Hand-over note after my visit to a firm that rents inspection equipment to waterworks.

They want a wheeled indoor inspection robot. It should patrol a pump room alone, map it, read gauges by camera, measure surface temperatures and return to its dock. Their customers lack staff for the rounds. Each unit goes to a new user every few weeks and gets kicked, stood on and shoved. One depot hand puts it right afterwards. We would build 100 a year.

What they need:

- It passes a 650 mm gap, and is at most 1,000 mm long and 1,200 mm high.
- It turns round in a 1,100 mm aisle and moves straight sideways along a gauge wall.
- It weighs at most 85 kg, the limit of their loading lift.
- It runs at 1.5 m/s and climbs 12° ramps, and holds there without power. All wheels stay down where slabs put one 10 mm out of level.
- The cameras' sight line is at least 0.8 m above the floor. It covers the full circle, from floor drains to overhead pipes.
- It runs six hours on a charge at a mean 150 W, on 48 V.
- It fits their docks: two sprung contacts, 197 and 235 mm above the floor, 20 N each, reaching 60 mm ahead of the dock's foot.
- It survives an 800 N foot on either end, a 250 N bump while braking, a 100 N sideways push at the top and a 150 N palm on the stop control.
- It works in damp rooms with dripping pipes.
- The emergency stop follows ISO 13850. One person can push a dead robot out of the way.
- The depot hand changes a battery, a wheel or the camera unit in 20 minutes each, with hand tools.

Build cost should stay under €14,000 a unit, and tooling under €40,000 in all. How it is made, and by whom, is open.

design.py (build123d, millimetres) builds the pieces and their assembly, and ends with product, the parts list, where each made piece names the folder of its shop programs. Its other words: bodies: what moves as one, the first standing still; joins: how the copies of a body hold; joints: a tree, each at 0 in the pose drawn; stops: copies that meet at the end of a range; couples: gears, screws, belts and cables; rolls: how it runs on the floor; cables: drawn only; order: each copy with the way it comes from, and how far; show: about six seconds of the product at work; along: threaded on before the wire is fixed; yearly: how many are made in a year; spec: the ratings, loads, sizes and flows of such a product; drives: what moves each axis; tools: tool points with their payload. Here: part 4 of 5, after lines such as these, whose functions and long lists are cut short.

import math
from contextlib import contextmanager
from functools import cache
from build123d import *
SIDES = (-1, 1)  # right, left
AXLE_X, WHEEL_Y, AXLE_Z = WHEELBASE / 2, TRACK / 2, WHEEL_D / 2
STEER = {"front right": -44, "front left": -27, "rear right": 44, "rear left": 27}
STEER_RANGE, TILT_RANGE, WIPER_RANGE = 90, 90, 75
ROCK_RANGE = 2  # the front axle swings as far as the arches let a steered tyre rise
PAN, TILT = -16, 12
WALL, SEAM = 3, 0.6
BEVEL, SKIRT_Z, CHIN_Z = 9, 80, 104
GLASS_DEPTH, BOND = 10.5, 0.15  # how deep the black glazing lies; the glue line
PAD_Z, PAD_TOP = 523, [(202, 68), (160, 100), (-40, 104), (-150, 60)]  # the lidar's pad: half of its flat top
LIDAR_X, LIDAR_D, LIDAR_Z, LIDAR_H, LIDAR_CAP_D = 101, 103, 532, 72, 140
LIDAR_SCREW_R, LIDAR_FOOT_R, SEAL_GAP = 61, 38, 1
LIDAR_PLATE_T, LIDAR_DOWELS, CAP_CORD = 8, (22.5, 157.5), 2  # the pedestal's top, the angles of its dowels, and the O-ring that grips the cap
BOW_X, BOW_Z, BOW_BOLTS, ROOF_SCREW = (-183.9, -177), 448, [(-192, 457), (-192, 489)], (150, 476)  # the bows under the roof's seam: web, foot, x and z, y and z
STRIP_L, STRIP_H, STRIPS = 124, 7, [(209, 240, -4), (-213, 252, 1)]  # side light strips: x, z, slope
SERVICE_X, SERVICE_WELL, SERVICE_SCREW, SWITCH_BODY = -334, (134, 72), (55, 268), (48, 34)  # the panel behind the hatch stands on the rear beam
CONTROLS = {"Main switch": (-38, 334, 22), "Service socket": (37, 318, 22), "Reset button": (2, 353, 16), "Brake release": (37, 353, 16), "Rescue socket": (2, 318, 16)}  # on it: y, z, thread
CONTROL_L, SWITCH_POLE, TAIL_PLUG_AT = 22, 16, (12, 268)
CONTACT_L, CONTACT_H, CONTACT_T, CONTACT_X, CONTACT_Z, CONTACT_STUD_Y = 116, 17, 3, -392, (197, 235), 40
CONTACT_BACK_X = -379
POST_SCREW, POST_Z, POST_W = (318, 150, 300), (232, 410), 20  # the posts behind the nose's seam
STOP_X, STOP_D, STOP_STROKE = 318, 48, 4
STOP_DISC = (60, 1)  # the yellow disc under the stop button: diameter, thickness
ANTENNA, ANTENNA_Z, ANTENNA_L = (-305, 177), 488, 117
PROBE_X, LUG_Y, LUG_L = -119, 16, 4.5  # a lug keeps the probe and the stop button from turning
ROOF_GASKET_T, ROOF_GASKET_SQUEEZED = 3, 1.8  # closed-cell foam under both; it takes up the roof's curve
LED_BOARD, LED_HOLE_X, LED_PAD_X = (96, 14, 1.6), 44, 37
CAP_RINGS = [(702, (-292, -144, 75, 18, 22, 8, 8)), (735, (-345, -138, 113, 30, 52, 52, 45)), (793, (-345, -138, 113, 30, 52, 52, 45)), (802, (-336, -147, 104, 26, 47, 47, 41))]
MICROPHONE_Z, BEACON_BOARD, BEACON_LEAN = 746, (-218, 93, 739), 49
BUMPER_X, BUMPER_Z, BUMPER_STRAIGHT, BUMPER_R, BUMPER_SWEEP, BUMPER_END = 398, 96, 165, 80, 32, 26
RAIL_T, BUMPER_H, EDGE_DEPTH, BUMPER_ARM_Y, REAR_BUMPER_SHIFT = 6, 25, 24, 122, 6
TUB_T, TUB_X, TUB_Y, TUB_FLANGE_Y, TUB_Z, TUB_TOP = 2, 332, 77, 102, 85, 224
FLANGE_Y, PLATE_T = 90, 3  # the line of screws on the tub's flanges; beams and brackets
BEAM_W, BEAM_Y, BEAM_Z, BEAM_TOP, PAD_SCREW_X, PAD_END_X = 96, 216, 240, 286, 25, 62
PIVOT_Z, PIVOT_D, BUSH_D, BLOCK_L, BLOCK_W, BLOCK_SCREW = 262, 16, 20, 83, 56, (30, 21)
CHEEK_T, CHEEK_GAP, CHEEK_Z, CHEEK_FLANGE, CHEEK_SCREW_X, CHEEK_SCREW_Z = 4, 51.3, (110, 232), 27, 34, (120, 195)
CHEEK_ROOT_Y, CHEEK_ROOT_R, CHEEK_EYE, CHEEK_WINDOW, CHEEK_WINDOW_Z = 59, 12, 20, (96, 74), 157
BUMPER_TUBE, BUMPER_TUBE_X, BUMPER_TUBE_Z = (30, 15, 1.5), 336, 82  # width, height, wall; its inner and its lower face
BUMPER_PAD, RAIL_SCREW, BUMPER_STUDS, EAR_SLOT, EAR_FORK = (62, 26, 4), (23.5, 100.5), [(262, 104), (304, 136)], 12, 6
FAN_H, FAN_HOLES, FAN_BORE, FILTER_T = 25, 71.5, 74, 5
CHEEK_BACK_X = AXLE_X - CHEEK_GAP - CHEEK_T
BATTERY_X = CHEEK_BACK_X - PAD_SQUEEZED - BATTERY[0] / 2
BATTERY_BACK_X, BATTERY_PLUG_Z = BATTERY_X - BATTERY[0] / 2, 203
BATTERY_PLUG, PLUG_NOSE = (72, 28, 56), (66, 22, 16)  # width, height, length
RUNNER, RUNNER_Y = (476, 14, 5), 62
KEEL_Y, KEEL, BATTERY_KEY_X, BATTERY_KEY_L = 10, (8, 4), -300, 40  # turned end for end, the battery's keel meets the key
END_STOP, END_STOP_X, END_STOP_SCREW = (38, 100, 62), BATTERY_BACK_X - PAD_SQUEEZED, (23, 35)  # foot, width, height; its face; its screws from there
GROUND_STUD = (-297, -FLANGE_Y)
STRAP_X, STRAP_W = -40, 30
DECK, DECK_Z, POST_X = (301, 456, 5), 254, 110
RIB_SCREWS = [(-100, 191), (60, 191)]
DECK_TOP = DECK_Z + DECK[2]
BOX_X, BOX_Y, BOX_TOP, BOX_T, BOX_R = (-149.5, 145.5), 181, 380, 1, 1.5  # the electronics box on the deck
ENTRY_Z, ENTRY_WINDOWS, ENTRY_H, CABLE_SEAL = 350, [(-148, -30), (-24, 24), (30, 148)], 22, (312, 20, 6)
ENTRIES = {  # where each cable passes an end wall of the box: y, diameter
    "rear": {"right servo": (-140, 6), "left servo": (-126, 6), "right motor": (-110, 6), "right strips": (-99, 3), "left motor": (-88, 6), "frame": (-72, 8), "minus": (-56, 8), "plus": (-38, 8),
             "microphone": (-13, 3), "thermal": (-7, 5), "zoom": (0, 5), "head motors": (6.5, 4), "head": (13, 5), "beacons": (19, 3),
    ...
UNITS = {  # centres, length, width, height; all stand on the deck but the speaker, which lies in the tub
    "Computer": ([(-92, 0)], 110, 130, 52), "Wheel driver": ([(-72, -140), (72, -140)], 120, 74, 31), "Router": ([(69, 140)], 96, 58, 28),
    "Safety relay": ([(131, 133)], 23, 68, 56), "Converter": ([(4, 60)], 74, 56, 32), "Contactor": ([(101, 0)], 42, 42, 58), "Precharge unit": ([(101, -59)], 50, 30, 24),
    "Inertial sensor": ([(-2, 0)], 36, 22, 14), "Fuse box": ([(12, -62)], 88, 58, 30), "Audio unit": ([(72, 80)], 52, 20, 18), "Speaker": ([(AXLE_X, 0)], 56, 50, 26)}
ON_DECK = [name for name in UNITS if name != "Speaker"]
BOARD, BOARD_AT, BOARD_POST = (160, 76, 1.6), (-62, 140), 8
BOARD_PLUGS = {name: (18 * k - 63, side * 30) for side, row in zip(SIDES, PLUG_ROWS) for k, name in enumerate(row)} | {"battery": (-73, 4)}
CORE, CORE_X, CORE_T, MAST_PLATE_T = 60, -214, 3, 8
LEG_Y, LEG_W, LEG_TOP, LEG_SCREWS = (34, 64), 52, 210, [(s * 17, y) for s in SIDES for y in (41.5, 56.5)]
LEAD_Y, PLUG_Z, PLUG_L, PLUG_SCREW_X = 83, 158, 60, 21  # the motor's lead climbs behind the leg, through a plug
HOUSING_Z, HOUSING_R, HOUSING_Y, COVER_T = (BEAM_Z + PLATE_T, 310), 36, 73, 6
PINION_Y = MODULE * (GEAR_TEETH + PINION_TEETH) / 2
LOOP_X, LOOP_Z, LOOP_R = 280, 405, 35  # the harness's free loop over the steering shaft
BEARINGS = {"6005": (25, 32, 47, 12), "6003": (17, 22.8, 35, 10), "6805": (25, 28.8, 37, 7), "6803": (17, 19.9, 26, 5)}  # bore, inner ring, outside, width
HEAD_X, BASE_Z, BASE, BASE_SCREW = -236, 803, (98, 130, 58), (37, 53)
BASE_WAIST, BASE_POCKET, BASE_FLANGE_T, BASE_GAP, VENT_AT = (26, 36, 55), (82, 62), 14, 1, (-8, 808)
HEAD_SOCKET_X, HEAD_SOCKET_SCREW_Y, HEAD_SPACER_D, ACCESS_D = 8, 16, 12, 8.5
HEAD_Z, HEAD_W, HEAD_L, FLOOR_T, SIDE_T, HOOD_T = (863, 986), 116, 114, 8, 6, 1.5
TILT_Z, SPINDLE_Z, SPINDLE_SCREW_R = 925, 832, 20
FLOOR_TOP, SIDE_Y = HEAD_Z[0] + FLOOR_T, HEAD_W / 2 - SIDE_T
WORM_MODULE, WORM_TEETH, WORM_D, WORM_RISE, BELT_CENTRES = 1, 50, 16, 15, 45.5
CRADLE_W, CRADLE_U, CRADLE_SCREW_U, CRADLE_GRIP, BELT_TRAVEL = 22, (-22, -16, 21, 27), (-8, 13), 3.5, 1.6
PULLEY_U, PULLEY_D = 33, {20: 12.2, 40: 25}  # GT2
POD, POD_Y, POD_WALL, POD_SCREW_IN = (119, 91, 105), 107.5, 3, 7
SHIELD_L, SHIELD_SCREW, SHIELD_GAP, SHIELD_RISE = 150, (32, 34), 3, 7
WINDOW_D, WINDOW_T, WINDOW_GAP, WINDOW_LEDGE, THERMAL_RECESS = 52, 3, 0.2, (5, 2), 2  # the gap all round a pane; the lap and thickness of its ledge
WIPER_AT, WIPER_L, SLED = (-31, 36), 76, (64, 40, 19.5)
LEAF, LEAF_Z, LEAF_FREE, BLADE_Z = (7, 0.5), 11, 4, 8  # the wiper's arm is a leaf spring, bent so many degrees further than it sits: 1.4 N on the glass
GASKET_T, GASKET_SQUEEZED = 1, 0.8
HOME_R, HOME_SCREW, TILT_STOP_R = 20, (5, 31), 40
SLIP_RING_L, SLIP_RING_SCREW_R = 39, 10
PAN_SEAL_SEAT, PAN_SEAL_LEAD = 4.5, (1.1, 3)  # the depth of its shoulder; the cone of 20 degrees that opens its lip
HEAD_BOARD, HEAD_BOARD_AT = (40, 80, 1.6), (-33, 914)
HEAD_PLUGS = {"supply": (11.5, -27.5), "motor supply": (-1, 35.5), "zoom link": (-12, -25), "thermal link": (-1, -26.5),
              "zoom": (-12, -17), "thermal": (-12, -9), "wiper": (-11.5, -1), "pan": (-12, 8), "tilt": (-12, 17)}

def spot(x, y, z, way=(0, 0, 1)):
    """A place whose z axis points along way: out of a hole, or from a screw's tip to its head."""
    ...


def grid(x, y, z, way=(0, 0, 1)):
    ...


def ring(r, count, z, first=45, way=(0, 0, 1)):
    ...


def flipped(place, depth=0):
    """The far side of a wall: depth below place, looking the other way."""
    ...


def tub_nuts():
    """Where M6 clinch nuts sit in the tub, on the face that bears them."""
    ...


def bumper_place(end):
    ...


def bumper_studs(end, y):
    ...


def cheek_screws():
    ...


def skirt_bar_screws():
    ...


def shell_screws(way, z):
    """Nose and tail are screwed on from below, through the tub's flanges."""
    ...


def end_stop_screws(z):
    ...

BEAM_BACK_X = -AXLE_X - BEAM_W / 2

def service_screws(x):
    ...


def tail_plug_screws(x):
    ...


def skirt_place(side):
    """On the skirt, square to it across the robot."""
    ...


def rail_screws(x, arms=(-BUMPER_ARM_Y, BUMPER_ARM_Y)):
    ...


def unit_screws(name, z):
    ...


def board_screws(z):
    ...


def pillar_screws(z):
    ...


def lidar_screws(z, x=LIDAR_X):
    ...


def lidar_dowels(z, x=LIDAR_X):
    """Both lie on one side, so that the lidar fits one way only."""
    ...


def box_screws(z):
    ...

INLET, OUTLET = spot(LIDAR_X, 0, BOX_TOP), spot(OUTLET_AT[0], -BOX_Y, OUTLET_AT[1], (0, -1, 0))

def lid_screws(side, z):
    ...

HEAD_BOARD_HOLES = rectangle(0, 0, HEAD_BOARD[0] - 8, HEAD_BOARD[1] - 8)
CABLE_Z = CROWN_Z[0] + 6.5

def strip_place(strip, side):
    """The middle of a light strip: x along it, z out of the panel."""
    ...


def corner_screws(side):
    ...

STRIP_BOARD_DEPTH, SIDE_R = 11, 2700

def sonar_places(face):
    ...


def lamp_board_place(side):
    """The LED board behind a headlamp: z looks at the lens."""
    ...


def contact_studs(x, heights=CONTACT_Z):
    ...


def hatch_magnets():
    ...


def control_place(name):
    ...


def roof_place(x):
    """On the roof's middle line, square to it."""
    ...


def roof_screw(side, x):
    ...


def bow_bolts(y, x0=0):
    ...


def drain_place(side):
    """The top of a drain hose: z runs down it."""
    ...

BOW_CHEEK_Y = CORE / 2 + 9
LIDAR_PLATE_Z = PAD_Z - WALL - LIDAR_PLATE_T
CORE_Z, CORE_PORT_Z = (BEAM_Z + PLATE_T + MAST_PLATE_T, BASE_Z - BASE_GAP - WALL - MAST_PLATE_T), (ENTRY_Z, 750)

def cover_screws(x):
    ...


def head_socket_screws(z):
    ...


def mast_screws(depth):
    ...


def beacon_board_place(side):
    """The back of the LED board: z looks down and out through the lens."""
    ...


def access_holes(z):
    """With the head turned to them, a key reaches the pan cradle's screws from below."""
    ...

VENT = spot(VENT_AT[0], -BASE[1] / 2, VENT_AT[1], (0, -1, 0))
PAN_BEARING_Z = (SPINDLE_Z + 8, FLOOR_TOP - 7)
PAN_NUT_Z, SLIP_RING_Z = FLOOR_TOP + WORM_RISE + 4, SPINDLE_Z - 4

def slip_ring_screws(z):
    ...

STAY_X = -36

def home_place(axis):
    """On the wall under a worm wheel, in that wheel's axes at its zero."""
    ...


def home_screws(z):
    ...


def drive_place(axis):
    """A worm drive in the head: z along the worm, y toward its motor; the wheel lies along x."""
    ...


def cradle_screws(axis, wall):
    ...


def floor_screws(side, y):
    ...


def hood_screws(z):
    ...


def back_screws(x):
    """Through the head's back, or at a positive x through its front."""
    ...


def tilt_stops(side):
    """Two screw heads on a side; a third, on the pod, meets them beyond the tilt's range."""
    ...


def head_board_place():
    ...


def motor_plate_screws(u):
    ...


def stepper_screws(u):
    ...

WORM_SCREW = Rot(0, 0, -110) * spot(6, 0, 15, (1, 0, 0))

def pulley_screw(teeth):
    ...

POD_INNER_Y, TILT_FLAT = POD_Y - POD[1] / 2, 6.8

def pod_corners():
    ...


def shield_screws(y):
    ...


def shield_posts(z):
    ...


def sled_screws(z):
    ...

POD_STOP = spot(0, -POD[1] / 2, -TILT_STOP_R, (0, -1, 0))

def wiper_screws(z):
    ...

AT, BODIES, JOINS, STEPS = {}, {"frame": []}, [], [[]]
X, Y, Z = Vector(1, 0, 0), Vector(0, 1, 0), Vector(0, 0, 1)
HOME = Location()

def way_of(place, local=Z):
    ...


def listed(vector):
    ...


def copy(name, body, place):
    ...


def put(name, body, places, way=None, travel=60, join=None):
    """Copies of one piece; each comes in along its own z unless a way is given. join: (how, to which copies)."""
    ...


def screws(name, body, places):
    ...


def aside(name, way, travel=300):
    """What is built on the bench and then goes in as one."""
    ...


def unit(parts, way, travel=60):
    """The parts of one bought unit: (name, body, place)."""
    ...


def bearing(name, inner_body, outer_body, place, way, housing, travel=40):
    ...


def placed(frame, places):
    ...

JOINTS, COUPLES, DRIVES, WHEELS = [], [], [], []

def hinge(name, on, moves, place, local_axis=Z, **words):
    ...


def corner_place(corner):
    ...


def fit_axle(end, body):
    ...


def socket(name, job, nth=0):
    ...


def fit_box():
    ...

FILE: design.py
def fit_chassis():
    tub, floor = put("Frame tub", "frame", HOME), TUB_Z + TUB_T
    put("Clinch nut M6", "frame", tub_nuts(), travel=20, join=("press", tub))
    ground = Pos(*GROUND_STUD, TUB_TOP)
    put("Stud M6x15", "frame", ground * Pos(0, 0, -TUB_T), -Z, 20, ("press", tub))
    put("Frame lug", "frame", ground * Rot(0, 0, 90), travel=20)  # on bare steel
    put("Lock nut M6", "frame", ground * Pos(0, 0, 1.5), travel=20)
    for place in bumper_studs("front", TUB_Y - TUB_T) + bumper_studs("rear", TUB_Y - TUB_T):
        put("Stud M6x15", "frame", place, -way_of(place), 20, ("press", tub))
    put("Clinch nut M4", "frame", [flipped(place) for place in unit_screws("Speaker", TUB_Z)], travel=20, join=("press", tub))
    put("Speaker", "frame", Pos(*UNITS["Speaker"][0][0], floor), travel=160)
    screws("Button screw M4x8", "frame", unit_screws("Speaker", floor + 2))
    for turn in (0, 180):
        at = Pos(AXLE_X, 0, 0) * Rot(0, 0, turn)
        with aside(f"cheek {turn}", Z, 160):
            cheek = put("Pivot cheek", "frame", at)
            inner = TUB_Y - TUB_T - 0.1 - CHEEK_T
            put("Clinch nut M6", "frame", [at * spot(CHEEK_SCREW_X, s * inner, z, Y * -s) for s in SIDES for z in CHEEK_SCREW_Z], travel=20, join=("press", cheek))
    screws("Thread lock screw M6x12", "frame", cheek_screws())
    with aside("skirt bar", -Z, 60):
        bar = put("Skirt bar", "frame", HOME)
        put("Clinch nut M6", "frame", [flipped(place, 2 * TUB_T) for place in skirt_bar_screws()], join=("press", bar))
        put("Clinch nut M4", "frame", [flipped(skirt_place(s), WALL + 0.8 + TUB_T) for s in SIDES], join=("press", bar))
    screws("Button screw M6x10", "frame", skirt_bar_screws())
    put("Battery runner", "frame", [Pos(RUNNER[0] / 2 - TUB_X + 2, s * RUNNER_Y, floor) for s in SIDES], Z, 160, ("glue", tub))
    put("Battery key", "frame", Pos(BATTERY_KEY_X, -KEEL_Y, floor), Z, 160, ("glue", tub))
    put("Battery pad", "frame", [Location(Plane((CHEEK_BACK_X, s * 54, CHEEK_WINDOW_Z), x_dir=Z, z_dir=-X)) for s in SIDES], join=("glue", cheek))
    put("Rock buffer", "frame", [Pos(AXLE_X, s * FLANGE_Y, TUB_TOP) for s in SIDES])
    with aside("front axle", Z, 320):
        fit_axle("front", "front beam")
    outer = CHEEK_GAP + CHEEK_T
    put("Pivot pin", "frame", spot(AXLE_X - outer, 0, PIVOT_Z, X), -X, 150)
    put("Pivot washer", "frame", spot(AXLE_X + outer, 0, PIVOT_Z, X))
    put("Lock nut M12", "frame", spot(AXLE_X + outer + 4, 0, PIVOT_Z, X))
    hinge("axle swing", "frame", "front beam", Pos(AXLE_X, 0, PIVOT_Z), X, range=[-ROCK_RANGE, ROCK_RANGE], holds_by="load")  # nothing holds it but the floor under its wheels
    put("Beam pad", "frame", [Pos(-AXLE_X, s * FLANGE_Y, TUB_TOP) for s in SIDES])
    screws("Cap screw M6x25", "frame", placed(Pos(-AXLE_X, 0, 0), grid(PAD_END_X, FLANGE_Y, BEAM_Z)))
    with aside("rear axle", Z, 320):
        fit_axle("rear", "frame")
    with aside("mast core", [X * 2, Z * 260]):
        foot = put("Mast foot", "frame", Pos(-AXLE_X, 0, 0))
        core = put("Mast core", "frame", Pos(CORE_X, 0, 0), join=("weld", foot))  # TIG fillets
        put("Mast plate", "frame", Pos(HEAD_X, 0, CORE_Z[1]), join=("weld", core))
        put("Grommet", "frame", [spot(CORE_X + CORE / 2, 0, z, X) for z in CORE_PORT_Z], join=("snap", core))
    screws("Cap screw M6x35", "frame", placed(Pos(-AXLE_X, 0, 0), grid(PAD_SCREW_X, FLANGE_Y, CORE_Z[0])))
    put("Battery strap", "frame", Pos(STRAP_X, 0, 0))
    screws("Button screw M6x10", "frame", [Pos(STRAP_X, s * FLANGE_Y, TUB_TOP + TUB_T) for s in SIDES])
    put("Deck post", "frame", grid(POST_X, FLANGE_Y, TUB_TOP))
    with aside("electronics deck", Z, 300):
        put("Deck", "frame", HOME)
        for name in ON_DECK:
            put(name, "frame", [Pos(x, y, DECK_TOP) for x, y in UNITS[name][0]], travel=100)
            screws("Button screw M4x8", "frame", unit_screws(name, DECK_TOP + 2))
        put("Terminal cap", "frame", [Pos(socket("Contactor", job)) for job in ("drives", "battery")], travel=30, join=("press", "Contactor-1"))
        put("Board post", "frame", board_screws(DECK_TOP))
        put("Control board", "frame", Pos(*BOARD_AT, DECK_TOP + BOARD_POST))
        screws("Button screw M3x6", "frame", board_screws(DECK_TOP + BOARD_POST + BOARD[2]))
        put("Lidar pillar", "frame", pillar_screws(DECK_TOP), travel=100)
        screws("Cap screw M5x16", "frame", [flipped(place) for place in pillar_screws(DECK_Z)])
        fit_box()
        screws("Button screw M4x8", "frame", box_screws(DECK_TOP + BOX_T))
        put("Lidar plate", "frame", HOME)
        screws("Countersunk screw M5x20", "frame", pillar_screws(LIDAR_PLATE_Z + LIDAR_PLATE_T))
    screws("Cap screw M6x16", "frame", grid(POST_X, FLANGE_Y, DECK_TOP))
    for side, word in zip(SIDES, ("Right", "Left")):
        with aside(word.lower() + " bow", Y * side, 100):
            bow = put(word + " roof bow", "frame", HOME)
            put("Drain hose", "frame", drain_place(side), travel=30, join=("press", bow))
        put("Washer M5", "frame", bow_bolts(side * BOW_CHEEK_Y), travel=20)
    screws("Cap screw M5x90", "frame", bow_bolts(-BOW_CHEEK_Y - 1))
    put("Lock nut M5", "frame", bow_bolts(BOW_CHEEK_Y + 1), travel=20)
    put("Tail plug", "frame", Pos(BEAM_BACK_X, *TAIL_PLUG_AT) * Rot(0, 0, 90) * Pos(0, -LEG_Y[1], -PLUG_Z), -X, 30)
    screws("Button screw M4x8", "frame", tail_plug_screws(BEAM_BACK_X - 3))


def fit_lamp_board(face):
    """face: the middle of the board's lit side, z toward the lens."""
    put("Lamp board", "frame", face * Pos(0, 0, -LED_BOARD[2]), -way_of(face), 12)
    put("Tapping screw 2.2x6.5", "frame", [flipped(face * Pos(s * LED_HOLE_X, 0, 0), LED_BOARD[2]) for s in SIDES], travel=15)


def fit_sonars(face, panel):
    for place in sonar_places(face):
        grip = put("Sonar sleeve", "frame", place, join=("snap", panel))
        put("Ultrasonic sensor", "frame", place, join=("press", grip))


def fit_battery():
    """It slides in and out at the tail, with deck, roofs and service panel in place: one plug and two thumb screws free it."""
    floor = TUB_Z + TUB_T
    pack = put("Battery", "frame", Pos(BATTERY_X, 0, floor + RUNNER[2]), -X, 560)
    with aside("battery stop", [X * -20, Z * 12, X * -200]):
        stop = put("Battery stop", "frame", HOME)
        put("Battery pad", "frame", [Location(Plane((END_STOP_X, 0, floor + z), x_dir=Y, z_dir=X)) for z in (22, 48)], join=("glue", stop))
    screws("Thumb screw M6x10", "frame", [flipped(place, PLATE_T) for place in end_stop_screws(floor)])
    put("Battery plug", "frame", Pos(BATTERY_BACK_X, 0, BATTERY_PLUG_Z), -X, 160, ("press", pack))  # its contact springs grip


def fit_service_panel():
    with aside("service panel", -X, 150):
        panel = put("Service panel", "frame", HOME)
        catches = [put("Magnet 6x2", "frame", flipped(place), way_of(place), join=("glue", panel)) for place in hatch_magnets()]
        for name, (_, _, d) in CONTROLS.items():
            put(name, "frame", control_place(name), X)
            put(f"Panel nut M{d}", "frame", control_place(name))
    put("Washer M6", "frame", service_screws(BEAM_BACK_X - 5), travel=20)
    screws("Cap screw M6x16", "frame", service_screws(BEAM_BACK_X - 5 - 1.6))
    return catches


def fit_bumper(end):
    at, outside = bumper_place(end), TUB_Y + 0.1 + PLATE_T
    ahead = way_of(at, X)
    with aside(end + " bumper", [ahead * (EAR_SLOT + 3.5), Z * -54, ahead * 180]):
        tube = put("Bumper bracket", "frame", at)
        for s in SIDES:  # TIG welded all round, in a jig
            put("Bumper ear", "frame", at * Pos(0, s * (outside - PLATE_T / 2), 0), -ahead, join=("weld", tube))
            arm = put("Bumper arm", "frame", at * Pos(0, s * BUMPER_ARM_Y, 0), ahead, join=("weld", tube))
            put("Bumper pad", "frame", at * Pos(0, s * BUMPER_ARM_Y, 0), ahead, join=("weld", arm))
        rail = put("Bumper rail", "frame", at, ahead)
        screws("Button screw M6x10", "frame", placed(at, rail_screws(BUMPER_X - BUMPER_PAD[2])))
        put("Contact edge", "frame", at, ahead, join=("glue", rail))  # by its adhesive foot
    put("Washer M6", "frame", bumper_studs(end, outside), travel=12)
    put("Lock nut M6", "frame", bumper_studs(end, outside + 1.6), travel=12)


def post_screw(side, lift=0):
    return Pos(POST_SCREW[0], side * POST_SCREW[1], POST_SCREW[2] + lift)


def fit_shell():
    for side, word in zip(SIDES, ("Right", "Left")):
        with aside(word.lower() + " side", Y * side, 160):
            panel = put(word + " side panel", "frame", HOME)
            for strip, colour in zip(STRIPS, ("Red", "Blue")[::-side]):
                at = strip_place(strip, side)
                with aside(f"{word.lower()} {colour.lower()} strip", Y * -side):
                    put(colour + " strip lens", "frame", at, join=("glue", panel))
                    fit_lamp_board(at * Pos(0, 0, -STRIP_BOARD_DEPTH))
            with aside(word.lower() + " corner", Y * -side, 80):
                corner = put(word + " corner block", "frame", HOME, join=("glue", panel))
                put("Insert M4x6", "frame", [place * Pos(0, 0, -WALL - 0.4) for place in corner_screws(side)], join=("press", corner))
            rib = put(word + " side rib", "frame", HOME, Y * -side, 100, ("glue", panel))
            window = put(word + " window", "frame", HOME, Y * side, 80, ("glue", rib))
            with aside(word.lower() + " post", Y * -side, 100):
                post = put(word + " front post", "frame", HOME, join=("glue", window, panel, rib))
                put("Insert M4x6", "frame", post_screw(side), travel=20, join=("press", post))
        screws("Button screw M4x10", "frame", [Pos(x, side * y, DECK_TOP + 5) for x, y in RIB_SCREWS])
        screws("Black screw M4x10", "frame", [skirt_place(side) * Pos(0, 0, 0.2)])
    with aside("nose", X, 150):
        bracket = put("Nose bracket", "frame", HOME)
        put("Insert M6x8", "frame", shell_screws(1, TUB_TOP), travel=20, join=("press", bracket))
        nose = put("Nose panel", "frame", HOME, X, 120, ("glue", bracket))
        with aside("visor", X, 100):
            visor = put("Visor", "frame", HOME, join=("glue", bracket))
            for side, word in zip(SIDES, ("Right", "Left")):
                with aside(word.lower() + " headlamp", -X, 80):
                    put(word + " headlamp", "frame", HOME, join=("glue", visor))
                    fit_lamp_board(lamp_board_place(side))
        for word in ("Right", "Left"):
            put(word + " nose post", "frame", HOME, -X, 60, ("glue", nose, visor))
        fit_sonars("nose", nose)
    screws("Button screw M6x10", "frame", shell_screws(1, TUB_TOP - TUB_T))
    screws("Button screw M4x10", "frame", [post_screw(s, 5) for s in SIDES])
    catches = fit_service_panel()
    fit_battery()
    with aside("tail", -X, 150):
        tail = put("Tail panel", "frame", HOME)
        bracket = put("Tail bracket", "frame", HOME, X, 100, ("glue", tail))
        put("Insert M6x8", "frame", shell_screws(-1, TUB_TOP), travel=20, join=("press", bracket))
        for z in CONTACT_Z:
            with aside(f"charging strip {z}", -X, 40):
                strip = put("Charging strip", "frame", Location(Plane((CONTACT_X - CONTACT_T, 0, z), x_dir=Y, z_dir=X)))
                put("Stud M4x25", "frame", contact_studs(CONTACT_X - CONTACT_T, [z]), -X, join=("press", strip))
        put("Washer M4", "frame", contact_studs(CONTACT_BACK_X), travel=30)
        put("Nut M4", "frame", contact_studs(CONTACT_BACK_X + 0.8), travel=30)
        lugs = [Location(Plane((CONTACT_BACK_X + 4, s * CONTACT_STUD_Y, z), x_dir=Y * -s, z_dir=X)) for s, z in zip(SIDES, CONTACT_Z[::-1])]
        put("Ring terminal", "frame", lugs, travel=30)  # between two nuts, so that no plastic carries its contact pressure
        put("Nut M4", "frame", [lug * Pos(0, 0, 0.8) for lug in lugs], travel=30)
        fit_sonars("tail", tail)
    screws("Button screw M6x10", "frame", shell_screws(-1, TUB_TOP - TUB_T))
    screws("Black screw M4x10", "frame", [corner_screws(s)[0] * Pos(0, 0, 0.2) for s in SIDES])
    with aside("hatch", -X, 40):
        hatch = put("Hatch", "frame", HOME)
        for place, catch in zip(hatch_magnets(), catches):
            JOINS.append([put("Magnet 6x2", "frame", place, -way_of(place), join=("glue", hatch)), catch, "magnet"])
    for end in ("front", "rear"):
        fit_bumper(end)
    with aside("rear roof", [Z * 130, X * -300]):
        right = put("Right rear roof", "frame", HOME)
        left = put("Left rear roof", "frame", HOME, Y, 100, ("glue", right))
        for side, half in zip(SIDES, (right, left)):
            put("Insert M4x6", "frame", roof_screw(side, BOW_X[0]), travel=20, join=("glue", half))
        feet = [Pos(ANTENNA[0], s * ANTENNA[1], ANTENNA_Z) for s in SIDES]
        put("Antenna", "frame", feet)
        put("Thin nut M6", "frame", [flipped(place, 18) for place in feet], travel=15)
    screws("Button screw M4x10", "frame", [corner_screws(s)[1] for s in SIDES])
    put("Washer M4", "frame", [roof_screw(s, BOW_X[1]) for s in SIDES], travel=30)
    screws("Button screw M4x16", "frame", [roof_screw(s, BOW_X[1] + 0.8) for s in SIDES])
    with aside("mast cover", [Z * 50, X * 135, Z * 270]):
        cover = put("Mast cover", "frame", HOME)
        put("Insert M3x4", "frame", mast_screws(WALL + 0.3), join=("glue", cover))
        put("Insert M4x6", "frame", cover_screws(CORE_X + CORE / 2), travel=130, join=("glue", cover))
    put("Button screw M4x10", "frame", cover_screws(CORE_X + CORE / 2 - CORE_T), travel=130)
    put("Mast back", "frame", HOME, -X, 80)
    screws("Black screw M3x8", "frame", mast_screws(0))
    with aside("mast cap", Z, 140):
        cap = put("Mast cap", "frame", HOME)
        for side in SIDES:
            at = beacon_board_place(side)
            put("Lamp board", "frame", at, [way_of(at) * 2, way_of(at, Y) * 35, Y * -side * 20, Z * -60])
            put("Tapping screw 2.2x6.5", "frame", [at * Pos(s * LED_HOLE_X, 0, LED_BOARD[2]) for s in SIDES], travel=40)
        for side, name in zip(SIDES, ("Right beacon", "Left beacon")):
            put(name, "frame", HOME, Y * side, 80, ("glue", cap))
        put("Microphone", "frame", spot(CAP_RINGS[1][1][1], 0, MICROPHONE_Z, X), join=("glue", cap))


def fit_front_roof():
    """It goes on last and slides under the mast cover, so that four screws bare the box's lids and filters."""
    for side in SIDES:
        put("Box lid", "frame", Pos(0, 0, BOX_TOP + BOX_T / 2) * Rot(90 - side * 90, 0, 0), [Z * 85, Y * side * 280])
        put("Button screw M4x8", "frame", lid_screws(side, BOX_TOP + BOX_T), travel=160)
    squeezed, raised = Pos(0, 0, (ROOF_GASKET_SQUEEZED - ROOF_GASKET_T) / 2), Pos(0, 0, ROOF_GASKET_SQUEEZED)
    with aside("front roof", [Vector(41, 0, 3.5), Z * 130, X * 300]):
        roof, on_disc = put("Front roof", "frame", HOME), roof_place(STOP_X) * Pos(0, 0, BOND + STOP_DISC[1])
        put("Yellow disc", "frame", HOME, way_of(on_disc), 30, ("glue", roof))
        put("Button gasket", "frame", on_disc * squeezed)
        at = on_disc * raised
        button = unit([("Stop button", "frame", at), ("Stop button head", "stop button", at)], way_of(at))
        put("Panel nut M22", "frame", flipped(roof_place(STOP_X), WALL + 0.1))
        JOINTS.append({"name": "stop button", "type": "slide", "on": "frame", "moves": "stop button", "at": listed(at.position), "axis": listed(-way_of(at)),
                       "range": [0, STOP_STROKE], "holds_by": button})
        put("Probe gasket", "frame", Pos(PROBE_X, 0, PAD_Z) * squeezed)
        put("Climate probe", "frame", Pos(PROBE_X, 0, PAD_Z) * raised)
        put("Thin nut M6", "frame", flipped(Pos(PROBE_X, 0, PAD_Z), WALL))
    put("Roof spacer", "frame", lidar_screws(PAD_Z - WALL), travel=20)
    at, scanner = Pos(LIDAR_X, 0, PAD_Z + SEAL_GAP), Pos(LIDAR_X, 0, LIDAR_Z)
    with aside("lidar", Z, 60):
        base = put("Lidar ring", "frame", at)
        lidar = put("Lidar", "frame", scanner)
        screws("Cap screw M4x12", "frame", placed(at, ring(LIDAR_FOOT_R, 3, 4.5, 0, -Z)))
        put("Dowel 4x16", "frame", lidar_dowels(PAD_Z + SEAL_GAP + 5 - 16), -Z, 20, ("press", base))
        put("Lidar seal", "frame", flipped(at), join=("glue", base))
    screws("Cap screw M5x16", "frame", lidar_screws(LIDAR_Z - 5.5))
    with aside("lidar cap", Z, 40):
        put("Lidar cap", "frame", scanner * Pos(0, 0, LIDAR_H))
        put("Cap ring", "frame", scanner * Pos(0, 0, LIDAR_H - 3.9), -Z, 20, ("press", lidar))


def fit_worm_drive(axis, head, worm_angle, ratio, wheel):
    at, worm, rotor, (_, far, near, face) = head * drive_place(axis), axis + " worm", axis + " rotor", CRADLE_U
    along, motor = way_of(at), at * Pos(0, BELT_CENTRES, 0)
    cradle = put("Worm cradle", "head", at)
    races = [bearing("Worm bearing", worm, "head", place, [way_of(place) * 6, way_of(at, Y) * 30], cradle) for place in (at * Pos(0, 0, far), flipped(at * Pos(0, 0, near)))]
    screw = put("Worm", worm, at * Rot(0, 0, worm_angle), way_of(at, Y))
    shaft = put("Worm shaft", worm, at * Pos(0, 0, far - 5), along, 90)
    JOINS.extend([race, shaft, "press"] for race in races)
    screws("Set screw M3x4", worm, [at * Rot(0, 0, worm_angle) * WORM_SCREW * Pos(0, 0, 1)])
    put("Motor plate", "head", at, along)
    screws("Button screw M3x8", "head", placed(at, motor_plate_screws(face + 3)))
    case, spindle = unit([("Stepper", "head", motor * Pos(0, 0, face)), ("Stepper shaft", rotor, motor * Pos(0, 0, face))], -along)
    screws("Button screw M3x8", "head", placed(at, stepper_screws(face + 3)))
    pulleys = []
    for name, body, place, teeth, sunk in (("Worm pulley", worm, at, 40, -1), ("Motor pulley", rotor, motor, 20, 0.5)):
        pulleys.append(put(name, body, place * Pos(0, 0, PULLEY_U)))
        screws("Set screw M3x4", body, [place * Pos(0, 0, PULLEY_U) * pulley_screw(teeth) * Pos(0, 0, sunk)])
    STEPS[-1].append({"put": [belt := copy("Belt", "head", at * Pos(0, 0, PULLEY_U + 1.5))], "in_place": "wound"})  # laid over the pulleys with the motor slid in, then tensioned
    hinge(worm, "head", worm, at)
    hinge(rotor, "head", rotor, motor)
    COUPLES.extend([{"follows": worm, "drive": axis, "ratio": ratio, "between": [screw, wheel]}, {"follows": rotor, "drive": worm, "between": pulleys[::-1], "belt": belt}])
    DRIVES.append({"joint": axis, "by": [case, spindle], "rated": 3, "peak": 6, "speed": 60 if axis == "pan" else 40})


def lid_place(pod, way):
    return pod * Location(Plane(X * (way * (POD[0] / 2 + GASKET_SQUEEZED)), x_dir=Y * way, z_dir=X * way))


def fit_pod(side, pods):
    pod = pods * Pos(0, side * POD_Y, 0)
    tube, out, ahead = pod * Rot(0, 0, 90 - side * 90), way_of(pods, Y) * side, way_of(pods, X)
    wall = pods * spot(0, side * HEAD_W / 2, 0, Y * side)
    put("Tilt seal", "pods", wall, join=("press", put("Pod collar", "pods", wall)))
    with aside(f"pod tube {side}", out, 60):
        put("Pod tube", "pods", tube)
        screws("Cap screw M3x6", "pods", [tube * POD_STOP])
    put("Thin nut M16", "pods", pods * spot(0, side * (POD_INNER_Y + POD_WALL), 0, Y * side), [out * 14, ahead * 100])
    put("Camera sled", "pods", pod * Pos(0, 0, POD_WALL - POD[2] / 2), -ahead, 120)
    put("Thermal camera" if side > 0 else "Zoom camera", "pods", pod, -ahead, 140)
    screws("Countersunk screw M3x30", "pods", placed(pod, sled_screws(-POD[2] / 2)))
    front, back = lid_place(pod, 1), lid_place(pod, -1)
    put("Pod gasket", "pods", [lid * Pos(0, 0, -(GASKET_T + GASKET_SQUEEZED) / 2) for lid in (front, back)])
    with aside(f"pod front {side}", ahead, 60):
        lid = put("Thermal front" if side > 0 else "Camera front", "pods", front)
        put("Germanium window" if side > 0 else "Glass window", "pods", front * Pos(0, 0, -THERMAL_RECESS * (side > 0)), join=("glue", lid))
        if side < 0:
            pivot = front * Pos(*WIPER_AT, 0)
            put("Wiper seal", "pods", pivot, travel=15, join=("press", lid))
            motor, spindle = unit([("Wiper motor", "pods", front), ("Wiper shaft", "wiper", pivot)], -ahead)
            screws("Cap screw M2x6", "pods", placed(front, wiper_screws(3)))
            put("Thin nut M3", "wiper", pivot * Pos(0, 0, LEAF_Z - 1.5), travel=15)
            with aside("wiper", ahead, 20):
                arm = put("Wiper arm", "wiper", pivot)
                put("Wiper blade", "wiper", pivot, -ahead, join=("glue", arm))
            put("Thin nut M3", "wiper", pivot * Pos(0, 0, LEAF_Z + LEAF[1]), travel=15)
            hinge("wiper", "pods", "wiper", pivot, range=[0, WIPER_RANGE])
            DRIVES.append({"joint": "wiper", "by": [motor, spindle], "rated": 0.1, "peak": 0.25, "speed": 180})
    put("Pod back", "pods", back)
    screws("Countersunk screw M3x12", "pods", [lid * Pos(y, z, 3) for lid in (front, back) for y, z in pod_corners()])
    put("Shield spacer", "pods", placed(tube, shield_screws(POD[1] / 2)))
    put("Shield post", "pods", placed(tube, shield_posts(POD[2] / 2)))
    put("Sun shield", "pods", tube, [out * 5, way_of(pods) * 60])
    screws("Button screw M3x12", "pods", placed(tube, shield_posts(POD[2] / 2 + SHIELD_RISE + HOOD_T)))
    screws("Button screw M3x8", "pods", placed(tube, shield_screws(POD[1] / 2 + SHIELD_GAP + HOOD_T)))


BASE_AT = Pos(HEAD_X, 0, 0)
HEAD_AT = BASE_AT * Rot(0, 0, PAN)
PODS_AT = HEAD_AT * Pos(0, 0, TILT_Z) * Rot(0, -TILT, 0)


def fit_worm_wheel(axis, body, place, way, travel):
    with aside(axis + " wheel", way, travel):
        wheel = put("Worm wheel", body, place)
        put("Magnet 4x2", body, place * Pos(0, -HOME_R, WORM_RISE - 4), -way_of(place), 20, ("glue", wheel))
    screws("Set screw M4x6", body, [place * spot(-15, 0, 5.5, -X)])


def fit_home_sensor(axis):
    at = HEAD_AT * home_place(axis)
    put("Home sensor", "head", at)
    screws("Button screw M3x6", "head", placed(at, home_screws(2)))

def fit_pan():
    head, slip = HEAD_AT, BASE_AT * Pos(0, 0, SLIP_RING_Z)
    base = put("Head base", "frame", BASE_AT)
    put("Vent", "frame", BASE_AT * VENT, travel=20, join=("press", base))
    spindle = put("Pan spindle", "frame", BASE_AT)
    screws("Cap screw M4x12", "frame", placed(BASE_AT, ring(SPINDLE_SCREW_R, 4, SPINDLE_Z - 7, way=-Z)))
    put("Pan seal", "frame", BASE_AT * Pos(0, 0, BASE_Z + BASE[2] - PAN_SEAL_SEAT), join=("press", base))
    with aside("head floor", Z, 80):
        floor = put("Head floor", "head", head)
        lower = bearing("Pan bearing", "frame", "head", BASE_AT * Pos(0, 0, PAN_BEARING_Z[0]), -Z, floor)
        put("Pan spacer", "frame", BASE_AT * Pos(0, 0, PAN_BEARING_Z[0] + BEARINGS["6805"][3]))
        upper = bearing("Pan bearing", "frame", "head", BASE_AT * Pos(0, 0, PAN_BEARING_Z[1]), Z, floor)
        fit_home_sensor("pan")
    JOINS.extend([inner, spindle, "press"] for inner in (lower, upper))
    fit_worm_wheel("pan", "frame", BASE_AT * Pos(0, 0, FLOOR_TOP), Z, 60)
    put("Shaft nut", "frame", BASE_AT * Pos(0, 0, PAN_NUT_Z))
    with aside("pan drive", way_of(head, X), 60):  # it is slid into mesh, and screwed tight through the base
        fit_worm_drive("pan", head, 180 + WORM_TEETH * PAN, WORM_TEETH, "Worm wheel-1")
    put("Thread lock screw M4x8", "head", placed(head, cradle_screws("pan", CRADLE_GRIP)), travel=80)
    put("Blanking plug", "frame", placed(BASE_AT, access_holes(SPINDLE_Z - 7)), travel=40, join=("press", base))
    unit([("Slip ring", "frame", slip), ("Slip ring rotor", "head", head * Pos(0, 0, SLIP_RING_Z))], -Z, 90)
    screws("Button screw M3x8", "frame", placed(slip, slip_ring_screws(-2)))
    put("Slip ring stay", "head", head, Z, 100)
    screws("Button screw M3x8", "head", [head * Pos(STAY_X, 0, FLOOR_TOP + 3)])


def fit_tilt():
    head, pods, across = HEAD_AT, PODS_AT, way_of(HEAD_AT, Y)
    axle = pods * Location(Plane((0, 0, 0), x_dir=Z, z_dir=Y))
    tilt_seat = lambda side: head * spot(0, side * (HEAD_W / 2 - BEARINGS["6803"][3]), TILT_Z, Y * side)
    with aside("tilt frame", -across, 160):
        wall = put("Right head side", "head", head)
        races = [bearing("Tilt bearing", "pods", "head", tilt_seat(-1), -across, wall)]
        fit_home_sensor("tilt")
        with aside("tilt shaft", across, 60):
            shaft = put("Tilt shaft", "pods", axle)
            fit_worm_wheel("tilt", "pods", axle * Pos(0, 0, 0.5 - SIDE_Y), -across, 60)
        with aside("tilt drive", Z, 70):
            fit_worm_drive("tilt", head, -WORM_TEETH * TILT, -WORM_TEETH, "Worm wheel-2")
        screws("Thread lock screw M4x8", "head", placed(head, cradle_screws("tilt", CRADLE_GRIP)))
    with aside("left head side", across, 80):
        wall = put("Left head side", "head", head)
        races.append(bearing("Tilt bearing", "pods", "head", tilt_seat(1), across, wall))
        board = head * head_board_place()
        put("Board post", "head", [board * Pos(u, v, 0) for u, v in HEAD_BOARD_HOLES])
        put("Head board", "head", board * Pos(0, 0, BOARD_POST))
        screws("Button screw M3x6", "head", [board * Pos(u, v, BOARD_POST + HEAD_BOARD[2]) for u, v in HEAD_BOARD_HOLES])
    JOINS.extend([race, shaft, "press"] for race in races)
    screws("Countersunk screw M3x12", "head", [head * place for s in SIDES for place in floor_screws(s, HEAD_W / 2)])
    screws("Cap screw M3x6", "head", [head * place for s in SIDES for place in tilt_stops(s)])
    with aside("hood", Z, 140):
        put("Hood seal", "head", head, -Z, 20, ("glue", put("Head hood", "head", head)))
    put("Head back", "head", head, -way_of(head, X))
    screws("Thread lock screw M3x6", "head", placed(head, hood_screws(HEAD_Z[1]) + back_screws(HEAD_L / 2) + back_screws(-HEAD_L / 2)))
    for side in SIDES:
        fit_pod(side, pods)


def fit_head():
    """It is built, set and tried on the bench, and goes on the mast with one plug and four bolts."""
    table = CORE_Z[1] + MAST_PLATE_T
    hinge("pan", "frame", "head", BASE_AT * Pos(0, 0, HEAD_Z[0]))
    hinge("tilt", "head", "pods", PODS_AT, -Y, range=[-TILT_RANGE - TILT, TILT_RANGE - TILT])
    put("Head socket", "frame", BASE_AT * Pos(0, 0, table))
    screws("Button screw M3x8", "frame", placed(BASE_AT, head_socket_screws(table + 2)))
    put("Head spacer", "frame", placed(BASE_AT, grid(*BASE_SCREW, table)), travel=20)
    put("Base gasket", "frame", BASE_AT * Pos(0, 0, BASE_Z - BASE_GAP))
    with aside("head", Z, 60):
        fit_pan()
        fit_tilt()
    for side in SIDES:
        bolts = [BASE_AT * Pos(s * BASE_SCREW[0], side * BASE_SCREW[1], BASE_Z + BASE_FLANGE_T) for s in SIDES]
        put("Washer M5", "frame", bolts, Y * side)
        put("Hexagon screw M5x30", "frame", [bolt * Pos(0, 0, 1) for bolt in bolts], [Z * 32, Y * side * 130])


fit_chassis()
fit_shell()
fit_head()
fit_front_roof()

# ======== Cables

def cable(d, *route, finish="black rubber"):
    """A cable through its corners, each bent at over three diameters. A body's name says what the corners after it move with, a number gives their radius."""
    corners, body, radius = [], "frame", 3.2 * d
    for item in route:
        if isinstance(item, str):
            body = item
        elif isinstance(item, int):
            radius = item
        else:
            corners.append((body, item.position if isinstance(item, Location) else Vector(item), radius))
    legs = [b[1] - a[1] for a, b in zip(corners, corners[1:])]
    through = [(*corners[0][:2], legs[0])]
    for (body, corner, radius), before, after in zip(corners[1:], legs, legs[1:]):
        reach = radius * math.tan(math.radians(before.get_angle(after)) / 2)
        through += [(body, corner - before.normalized() * reach, before), (body, corner + after.normalized() * reach, after)]
    through.append((*corners[-1][:2], legs[-1]))
    return {"d": d, "finish": finish, "through": [[body, listed(point), listed(way.normalized())] for body, point, way in through]}


def plug(name):
    return (AT["Control board"][0] * Pos(*BOARD_PLUGS[name], BOARD[2])).position


def lug(stud, x):
    """A lead's end on a stud of the contactor, and its first corner."""
    end = socket("Contactor", stud) + Z * 6
    return [end - X * 3, (x, end.Y, end.Z)]


def through_wall(end, name, *corners):
    """Straight through its notch in the box's seal; corners: their x."""
    return [(x, ENTRIES[end][name][0], ENTRY_Z) for x in corners]


def from_the_battery(y, x):
    return [(BATTERY_BACK_X - BATTERY_PLUG[2], y, BATTERY_PLUG_Z), (x, y, BATTERY_PLUG_Z)]


def behind_control(name, down, across, length, depth=WALL + CONTROL_L):
    return out_of(flipped(control_place(name) * Pos(down, across, 0), depth), length)


def switch_lead(pole, length):
    return behind_control("Main switch", pole * SWITCH_POLE, 0, length, WALL + SWITCH_BODY[1])


def into_tail_plug(x, y, level):
    """The tail's leads come from below, the frame's from above."""
    x, y = BEAM_BACK_X + LEG_Y[1] - LEAD_Y + x, TAIL_PLUG_AT[0] + y
    return [(x, y, level), (x, y, TAIL_PLUG_AT[1] + math.copysign(PLUG_L / 2, level - TAIL_PLUG_AT[1]))]


def from_the_edge(end, x):
    """Out of a contact edge's socket, between the bumper's cross tube and the chin, into the tub."""
    socket_x, over = BUMPER_X - RAIL_T, (BUMPER_TUBE_Z + BUMPER_TUBE[1] + CHIN_Z) / 2
    return [bumper_place(end) * Pos(u, 0, z) for u, z in ((socket_x, BUMPER_Z), (socket_x - 8, BUMPER_Z), (socket_x - 20, over), (x, over))]


def down_to(end, level, *via):
    """Level through the via points, then down into a socket."""
    return [*((x, y, level) for x, y in via), (end.X, end.Y, level), end]


def jumper(start, end, level, *via):
    return [start, (start.X, start.Y, level), *down_to(end, level, *via)]


def out_of(place, length):
    """A lead's end, and its first corner."""
    return [place.position, (place * Pos(0, 0, length)).position]


def lamp_lead(nth, end, length=12):
    """Off the back of a lamp board, from the pads at one end."""
    return out_of(flipped(AT["Lamp board"][nth] * Pos(end * LED_PAD_X, 0, 0)), length)


def sonar_lead(nth, side):
    return out_of(flipped(AT["Ultrasonic sensor"][nth], 24) * Pos(side * 3, 0, 0), 14)


def corner_cables(corner, motor_way, servo_way):
    """A way in the box is: the first corner's x, the level, the via points."""
    fixed, (end, side) = corner_place(corner), corner.split()
    e, s, carrier = (1 if end == "front" else -1), (1 if side == "left" else -1), "front beam" if end == "front" else "frame"
    on_fork = lambda y, z: fixed * Rot(0, 0, STEER[corner]) * Pos(0, y, z)
    to_driver = lambda job, outside, inside, *way: [*through_wall(end, job, e * outside, inside), *down_to(socket("Wheel driver", job, end == "front"), *way)]
    x, servo_y, top = e * AXLE_X, s * (WHEEL_Y - PINION_Y), HOUSING_Z[1] + COVER_T
    hub = [corner + " fork", on_fork(0, AXLE_Z), on_fork(LEAD_Y, AXLE_Z), on_fork(LEAD_Y, PLUG_Z - PLUG_L / 2)]
    harness = [corner + " fork", on_fork(LEAD_Y, PLUG_Z + PLUG_L / 2), on_fork(LEAD_Y, CABLE_Z), on_fork(0, CABLE_Z), carrier, LOOP_R, (x, s * WHEEL_Y, LOOP_Z), "frame"]
    harness += [(e * LOOP_X, s * (WHEEL_Y - 15), LOOP_Z), 20, (e * LOOP_X, ENTRIES[end][side + " motor"][0], LOOP_Z), *to_driver(side + " motor", 180, *motor_way)]
    servo = [carrier, (x - e * 20, servo_y, top + 122), (e * 164, servo_y, top + 122), "frame"]
    servo += [(e * 177, ENTRIES[end]["left servo"][0], top + 110)] * (s > 0) + to_driver(side + " servo", 177, *servo_way)
    encoder = [carrier, (x + e * 18, s * (WHEEL_Y - 7.5), top + 4.5), (x + e * 38, s * (WHEEL_Y - 7.5), top + 4.5), (x + e * 38, servo_y, top + 90), (x + e * 38, servo_y, top + 122), (x + e * 20, servo_y, top + 122)]
    return [cable(6, *hub), cable(6, *harness), cable(6, *servo), cable(3, *encoder, finish="grey rubber")]


def down_the_mast(name, x, y, lift, inside):
    """From the core's hollow out of its lower port, and into the box."""
    return [(x, y, ENTRY_Z + lift), (CORE_X + CORE / 2 + 5, y, ENTRY_Z + lift), *through_wall("rear", name, BOX_X[0] - 10, inside)]


def from_the_head(name, x, y, lift, inside):
    x += HEAD_X + HEAD_SOCKET_X
    return [(x, y, CORE_Z[1] + MAST_PLATE_T - 12), *down_the_mast(name, x, y, lift, inside)]


def head_cables():
    b, h, p = (lambda *at: BASE_AT * Pos(*at)), (lambda *at: HEAD_AT * Pos(*at)), (lambda *at: PODS_AT * Pos(*at))
    lead = lambda name, length: out_of(AT["Head board"][0] * Pos(*HEAD_PLUGS[name], HEAD_BOARD[2]), length)
    from_rotor = lambda x, y, level, far: ["head", h(x, y, SLIP_RING_Z + SLIP_RING_L + 6), h(x, y, level), h(x, far, level)]
    into_shaft = lambda x, y, way: ["pods", p(x, y - way * 9, -19), p(x, y + way * 5, 0)]
    return [
        *(cable(3, b(0, s * 2, SLIP_RING_Z - 2), b(0, s * 2, 815), b(-6, s * 25, 815), b(-32, s * 25, 811), b(-32, s * 2, 806), b(HEAD_SOCKET_X - 11, s * 2, 806)) for s in SIDES),
        cable(2, *from_rotor(1.1, 1.1, 905, 24), *lead("supply", 16)[::-1]),
        cable(2, *from_rotor(1.1, -1.1, 908, 18), h(-37, 27, 908), *lead("motor supply", 15)[::-1]),
        cable(2, *from_rotor(-1.1, 1.1, 905, 20), *lead("thermal link", 14)[::-1], **BLUE_LEAD),
        cable(2, *from_rotor(-1.1, -1.1, 908, 15), *lead("zoom link", 14)[::-1], **BLUE_LEAD),
        cable(3, "head", *lead("pan", 47), h(-22, -5, 905), h(38, -5, 905), h(38, -26, 905), h(38, -26, 930), h(38, -7, 930)),
        cable(3, "head", *lead("tilt", 22), h(-17, 14, 922), h(-17, 14, 937)),
        cable(2, "head", h(5, -21, 876), h(14, -21, 876), h(26, -30, 876), h(47, -30, 876), h(47, -30, 938), h(47, -7, 938), **GREY_LEAD),
        cable(2, "head", h(-24.5, -46, TILT_Z), h(-36, -46, TILT_Z), h(-36, 2, TILT_Z), h(-20, 2, TILT_Z), h(-20, 2, 937), **GREY_LEAD),
        cable(3, "head", *lead("zoom", 57), *into_shaft(1.4, -21, -1), p(1.4, 25 - POD_Y, 0)),
        cable(3, "head", *lead("thermal", 68), *into_shaft(-1.8, -17, 1), p(-1.8, POD_Y - 22, 0)),
        cable(2, "head", *lead("wiper", 60), h(-26, -18, 899), *into_shaft(-1.6, -23, -1), p(-1.6, -80.8, 0), p(-1.6, -80.8, 36), p(-1.6, -126.5, 36), p(24.5 + GASKET_SQUEEZED, -126.5, 36))]


RED_LEAD, GREY_LEAD, BLUE_LEAD, YELLOW_LEAD = ({"finish": colour + " rubber"} for colour in ("#b3201a", "grey", "#2c56a8", "#e0b818"))

# Rails
#   48 V, 60 A and 100 A peak: battery (protection board, 100 A fuse), its plug, main switch, fuse box and contactor of 100 A, all on 16 mm2.
#   The peak is 4 x 12 A for the wheels, 4 x 7 A for the steering and 4.5 A for the converter: 81 A.
#   Every thinner lead starts at a fuse in the fuse box. Ahead of the contactor: converter 7.5 A on 1.5 mm2, precharge unit and brake release 3 A each on 0.5 mm2.
#   Behind it: each wheel driver 50 A on 10 mm2, and the precharge unit's return 3 A. That unit fills the drivers' capacitors at 1.6 A, then closes the contactor.
#   The tub is bonded to the minus bar by 16 mm2, so a fault to the frame blows the fuse of its own lead.
#   Charging: the two strips go through the tail plug to the battery's charge poles, whose diode keeps them dead off the dock. The battery tells charge, current, temperature and dock contact over CAN.
#   24 V, 8 A: converter; the control board fuses each branch and hands it out, with CAN, on keyed plugs.
#   Head motors, 24 V, 2.5 A: a 3 A fuse, a contact of the safety relay, then two slip ring ways and two plug pins for each pole.
#   12 V, 0.7 A and 3.3 V: head board, from a 24 V, 1.1 A branch that stays on, for the cameras. 3.3 V, 0.5 A: control board. 5 V, 0.9 A: the computer's USB, for the audio unit.
#   The head board's sockets: motor supply Hirose DF11 2 x 2, supply JST XH 4-way, steppers PH 4-way, links GH 4-way, cameras GH 6-way, wiper GH 7-way; those of one kind have one pin-out.
# Drives
#   Both wheel drivers are wired alike, each socket by its job; CAN runs from the control board through the rear one to the front one.
#   Hub motors (12 A peak), their encoders and brakes: one channel each of the wheel drivers. A motor's lead ends in a plug on its fork; the harness is threaded through
#   shaft and crown before its plug is fitted, and takes the steering's twist in its free loop.
#   The brakes close by springs when the 48 V goes: 4 x 8 N m give 320 N, 2.1 times what holds the robot on a slope of 12 degrees. Alone they stop it from 1.5 m/s in 0.26 m, downhill in 0.5 m.
#   Brake release: the switch behind the hatch feeds the drivers' release inputs from the battery, or from 48 V at the rescue socket if the battery is flat. Its second pole holds
#   the safety relay off meanwhile. The robot is then pushed, or towed by a bumper.
#   Steering servos (7 A peak): own drivers, 48 V and CAN from their axle's wheel driver; each steering encoder plugs into its servo.
#   Pan and tilt steppers (1.2 A): own drivers and encoders, 24 V and CAN from the head board; each home sensor plugs into its stepper. The worms hold without brakes.
#   Wiper motor (0.1 A) with its park switch: bridge on the head board.
# Stop circuit
#   Stop button: the safety relay at once calls the drivers' quick stop (4 m/s2). After 0.5 s it cuts all eleven drives: it opens the torque-off inputs, drops the contactor
#   and breaks the head motors' supply. The reset button sets it again, once the contactor's mirror contact has closed; the control board reads its state.
#   The computer's watchdog output calls the same quick stop when it hangs, or when lidar or sonars find something in the 1 m field at more than the 0.3 m/s that the edges are good for.
#   A contact edge calls the quick stop and then bars only its own direction, so the robot backs off at a crawl. Both edges at once act as the stop button.
# Sensors: lidar (fed over its Ethernet cable), each camera, computer and service socket have a port of the router; sonars, inertial sensor and climate probe are on CAN;
#   microphone and speaker on the audio unit.
# Fan and lamps: switched by transistors on the control board; the lamp boards are chained in pairs.
# The leads of battery plug and tail hang in loops, so that each is drawn back before it is parted.
CABLES = [
    cable(8, *from_the_battery(-14, -315), (-310, -21, 250), (-273, -29, 268), *switch_lead(1, 28)[::-1], **RED_LEAD),
    cable(8, switch_lead(-1, 30)[0], *through_wall("rear", "plus", -140), *down_to(socket("Fuse box", "switch"), 341), **RED_LEAD),
    cable(8, *from_the_battery(-26, -315), (-310, -43, 245), (-280, -56, 295), *through_wall("rear", "minus", -250, -140), *down_to(socket("Fuse box", "battery"), 312)),
    cable(8, *out_of(AT["Frame lug"][0] * Pos(14, 0, 20), 30), *through_wall("rear", "frame", -170, -140), *down_to(socket("Fuse box", "frame"), 308), finish="#7fa52c rubber"),
    cable(8, *lug("battery", 75), *down_to(socket("Fuse box", "to contactor"), 318), **RED_LEAD),
    cable(8, *lug("drives", 80), *down_to(socket("Fuse box", "from contactor"), 318), **RED_LEAD),
    cable(7, *jumper(socket("Fuse box", "rear plus"), socket("Wheel driver", "plus", 0), 313), **RED_LEAD),
    cable(7, *jumper(socket("Fuse box", "front plus"), socket("Wheel driver", "plus", 1), 313), **RED_LEAD),
    cable(7, *jumper(socket("Fuse box", "rear minus"), socket("Wheel driver", "minus", 0), 313)),
    cable(7, *jumper(socket("Fuse box", "front minus"), socket("Wheel driver", "minus", 1), 331)),
    cable(3, *jumper(socket("Fuse box", "to precharge"), socket("Precharge unit", "in"), 306, (70, -60)), **RED_LEAD),
    cable(3, *jumper(socket("Fuse box", "from precharge"), socket("Precharge unit", "out"), 301, (70, -60)), **RED_LEAD),
    cable(3, *jumper(socket("Precharge unit", "coil"), socket("Contactor", "coil"), 343)),
    cable(5, *jumper(socket("Fuse box", "converter"), socket("Converter", "in"), 308), **RED_LEAD),
    cable(5, 15, *jumper(socket("Converter", "out"), plug("supply"), 310), **RED_LEAD),
    cable(3, *behind_control("Brake release", -4, 0, 8), *through_wall("rear", "release feed", -165, -99), *down_to(socket("Fuse box", "release"), 316, (-25, -20)), **RED_LEAD),
    cable(3, *behind_control("Brake release", 0, -7, 8), *through_wall("rear", "release", -165, -81), *down_to(socket("Wheel driver", "release in", 0), 313)),
    cable(3, *jumper(socket("Wheel driver", "release out", 0), socket("Wheel driver", "release in", 1), 337)),
    cable(3, *behind_control("Rescue socket", 0, 0, 10), *behind_control("Brake release", 6, 0, 10)[::-1], **RED_LEAD),
    cable(3, *behind_control("Brake release", 0, 7, 11), *behind_control("Reset button", 0, -5, 11)[::-1], **YELLOW_LEAD),
    cable(4, *(AT["Ring terminal"][0] * Pos(x, 0, 2.4) for x in (15, 32)), (-329, 3, 180), (-305, 9, 150), *into_tail_plug(-2, -3, 150), **RED_LEAD),
    cable(4, *(AT["Ring terminal"][1] * Pos(x, 0, 2.4) for x in (15, 32)), (-347, 10, 179), (-305, 14, 150), *into_tail_plug(-2, 3, 150)),
    cable(4, *from_the_battery(22, -310), (-300, 15, 312), *into_tail_plug(-2, -3, 311), **RED_LEAD),
    cable(4, *from_the_battery(29, -310), (-299, 24, 312), *into_tail_plug(-2, 3, 311)),
    cable(3, *from_the_battery(-4, -305), (-282, 32, 276), (-268, 50, 313), *through_wall("rear", "battery", -179, -141), *down_to(plug("battery"), 296), **GREY_LEAD),
    *corner_cables("rear right", (-124, 312), (-144, 301)),
    *corner_cables("rear left", (-139, 298), (-142, 299)),
    *corner_cables("front right", (91, 301), (129, 300)),
    *corner_cables("front left", (136, 303), (128, 301)),
    cable(3, *jumper(plug("drives"), socket("Wheel driver", "CAN in", 0), 337), **GREY_LEAD),
    cable(3, *jumper(socket("Wheel driver", "CAN out", 0), socket("Wheel driver", "CAN in", 1), 326), **GREY_LEAD),
    cable(5, *jumper(plug("computer"), socket("Computer", "supply"), 328)),
    cable(3, *jumper(plug("attitude"), socket("Inertial sensor", "CAN"), 296), **GREY_LEAD),
    cable(4, *jumper(plug("router"), socket("Router", "supply"), 303)),
    cable(4, *jumper(plug("safety"), socket("Safety relay", "supply"), 334)),
    cable(4, *jumper(plug("head motors"), socket("Safety relay", "head motors"), 331), **RED_LEAD),
    cable(3, *jumper(socket("Safety relay", "precharge"), socket("Precharge unit", "relay"), 326), **YELLOW_LEAD),
    cable(3, *jumper(socket("Safety relay", "contactor"), socket("Contactor", "mirror"), 330), **YELLOW_LEAD),
    cable(3, *jumper(socket("Safety relay", "watchdog"), socket("Computer", "watchdog"), 326), **YELLOW_LEAD),
    cable(4, *jumper(socket("Safety relay", "rear driver"), socket("Wheel driver", "safety", 0), 331, (20, -105)), **YELLOW_LEAD),
    cable(4, *jumper(socket("Safety relay", "front driver"), socket("Wheel driver", "safety", 1), 339), **YELLOW_LEAD),
    cable(4, *out_of(flipped(AT["Stop button"][0], 42), 18), *through_wall("front", "stop button", 165, 122), *down_to(socket("Safety relay", "stop button"), 329), **YELLOW_LEAD),
    cable(4, *from_the_edge("front", 320), (280, 47, 274), *through_wall("front", "edge", 170, 130), *down_to(socket("Safety relay", "front edge"), 358), **YELLOW_LEAD),
    cable(4, *from_the_edge("rear", 325), (-298, 45, 200), (-265, 62, 310), *through_wall("rear", "edge", -170, -144), *down_to(socket("Safety relay", "rear edge"), 344), **YELLOW_LEAD),
    cable(3, *behind_control("Reset button", -8, 0, 12), *through_wall("rear", "reset", -235, -80), *down_to(socket("Safety relay", "reset"), 365), **YELLOW_LEAD),
    cable(3, *out_of(flipped(INLET * Pos(2 - FAN_BORE / 2, 0, 0)), 15), *down_to(plug("fan"), 301)),
    cable(3, socket("Speaker", "in"), (AXLE_X, 19, 157), (290, 19, 157), *through_wall("front", "speaker", 290, 135), *down_to(socket("Audio unit", "speaker"), 296)),
    cable(3, *jumper(socket("Audio unit", "computer"), socket("Computer", "audio"), 322)),
    cable(5, *jumper(socket("Computer", "network"), socket("Router", "computer"), 328), **BLUE_LEAD),
    cable(5, (LIDAR_X, 0, LIDAR_Z), (LIDAR_X, 0, 470), (195, 0, 470), *through_wall("front", "lidar", 195, 126), *down_to(socket("Router", "lidar"), 328), **BLUE_LEAD),
    cable(5, *behind_control("Service socket", 0, 0, 10, WALL + 20), *through_wall("rear", "service", -170, -125), *down_to(socket("Router", "service"), 300), **BLUE_LEAD),
    cable(3, *out_of(flipped(AT["Antenna"][0], 24), 15), (-250, 30, 381), *through_wall("rear", "right antenna", -166, -82), *down_to(socket("Router", "right antenna") + Z * 8, 317)),
    cable(3, *out_of(flipped(AT["Antenna"][1], 24), 15), (-240, 112, 380), *through_wall("rear", "left antenna", -165, -62), *down_to(socket("Router", "left antenna") + Z * 8, 317)),
    cable(3, flipped(AT["Climate probe"][0], 10), (PROBE_X, 0, 430), (-168, ENTRIES["rear"]["probe"][0], 388), *through_wall("rear", "probe", -168, -136), *down_to(plug("probe"), 296), **GREY_LEAD),
    cable(3, *sonar_lead(0, 1), (338, -80, 172), (338, 80, 172), *sonar_lead(1, -1)[::-1], **GREY_LEAD),
    cable(3, *sonar_lead(1, 1), (305, 124, 256), *through_wall("front", "sonars", 179, 140), *down_to(plug("front sonars"), 296), **GREY_LEAD),
    cable(3, *sonar_lead(2, 1), (-345, -100, 255), (-345, 100, 255), *sonar_lead(3, -1)[::-1], **GREY_LEAD),
    cable(3, *sonar_lead(3, 1), (-332, 100, 250), (-325, 65, 250), (-300, 29, 150), *into_tail_plug(3, 0, 150), **GREY_LEAD),
    cable(3, *into_tail_plug(3, 0, 326)[::-1], *through_wall("rear", "sonars", -203, -142), *down_to(plug("rear sonars"), 296), **GREY_LEAD),
    *(cable(3, *lamp_lead(k, -1), *lamp_lead(k + 1, 1)[::-1]) for k in (0, 2)),
    cable(3, *lamp_lead(1, -1), (-250, -200, 297), *through_wall("rear", "right strips", -240, -140), *down_to(plug("right strips"), 366)),
    cable(3, *lamp_lead(3, -1), (-267, 200, 295), *through_wall("rear", "left strips", -240, -144), *down_to(plug("left strips"), 296)),
    cable(3, *lamp_lead(4, -1, 24), *lamp_lead(5, -1, 24)[::-1]),
    cable(3, *lamp_lead(5, 1, 16), (295, 119, 290), *through_wall("front", "headlamps", 174, 140), *down_to(plug("headlamps"), 299)),
    cable(3, *lamp_lead(6, 1, 14), *lamp_lead(7, -1, 14)[::-1]),
    cable(3, *lamp_lead(7, 1, 14), (-171, 56, 754), (-171, 6, 754), (-202, 6, 754), *down_the_mast("beacons", -202, 6, 4, -143), *down_to(plug("beacons"), 296)),
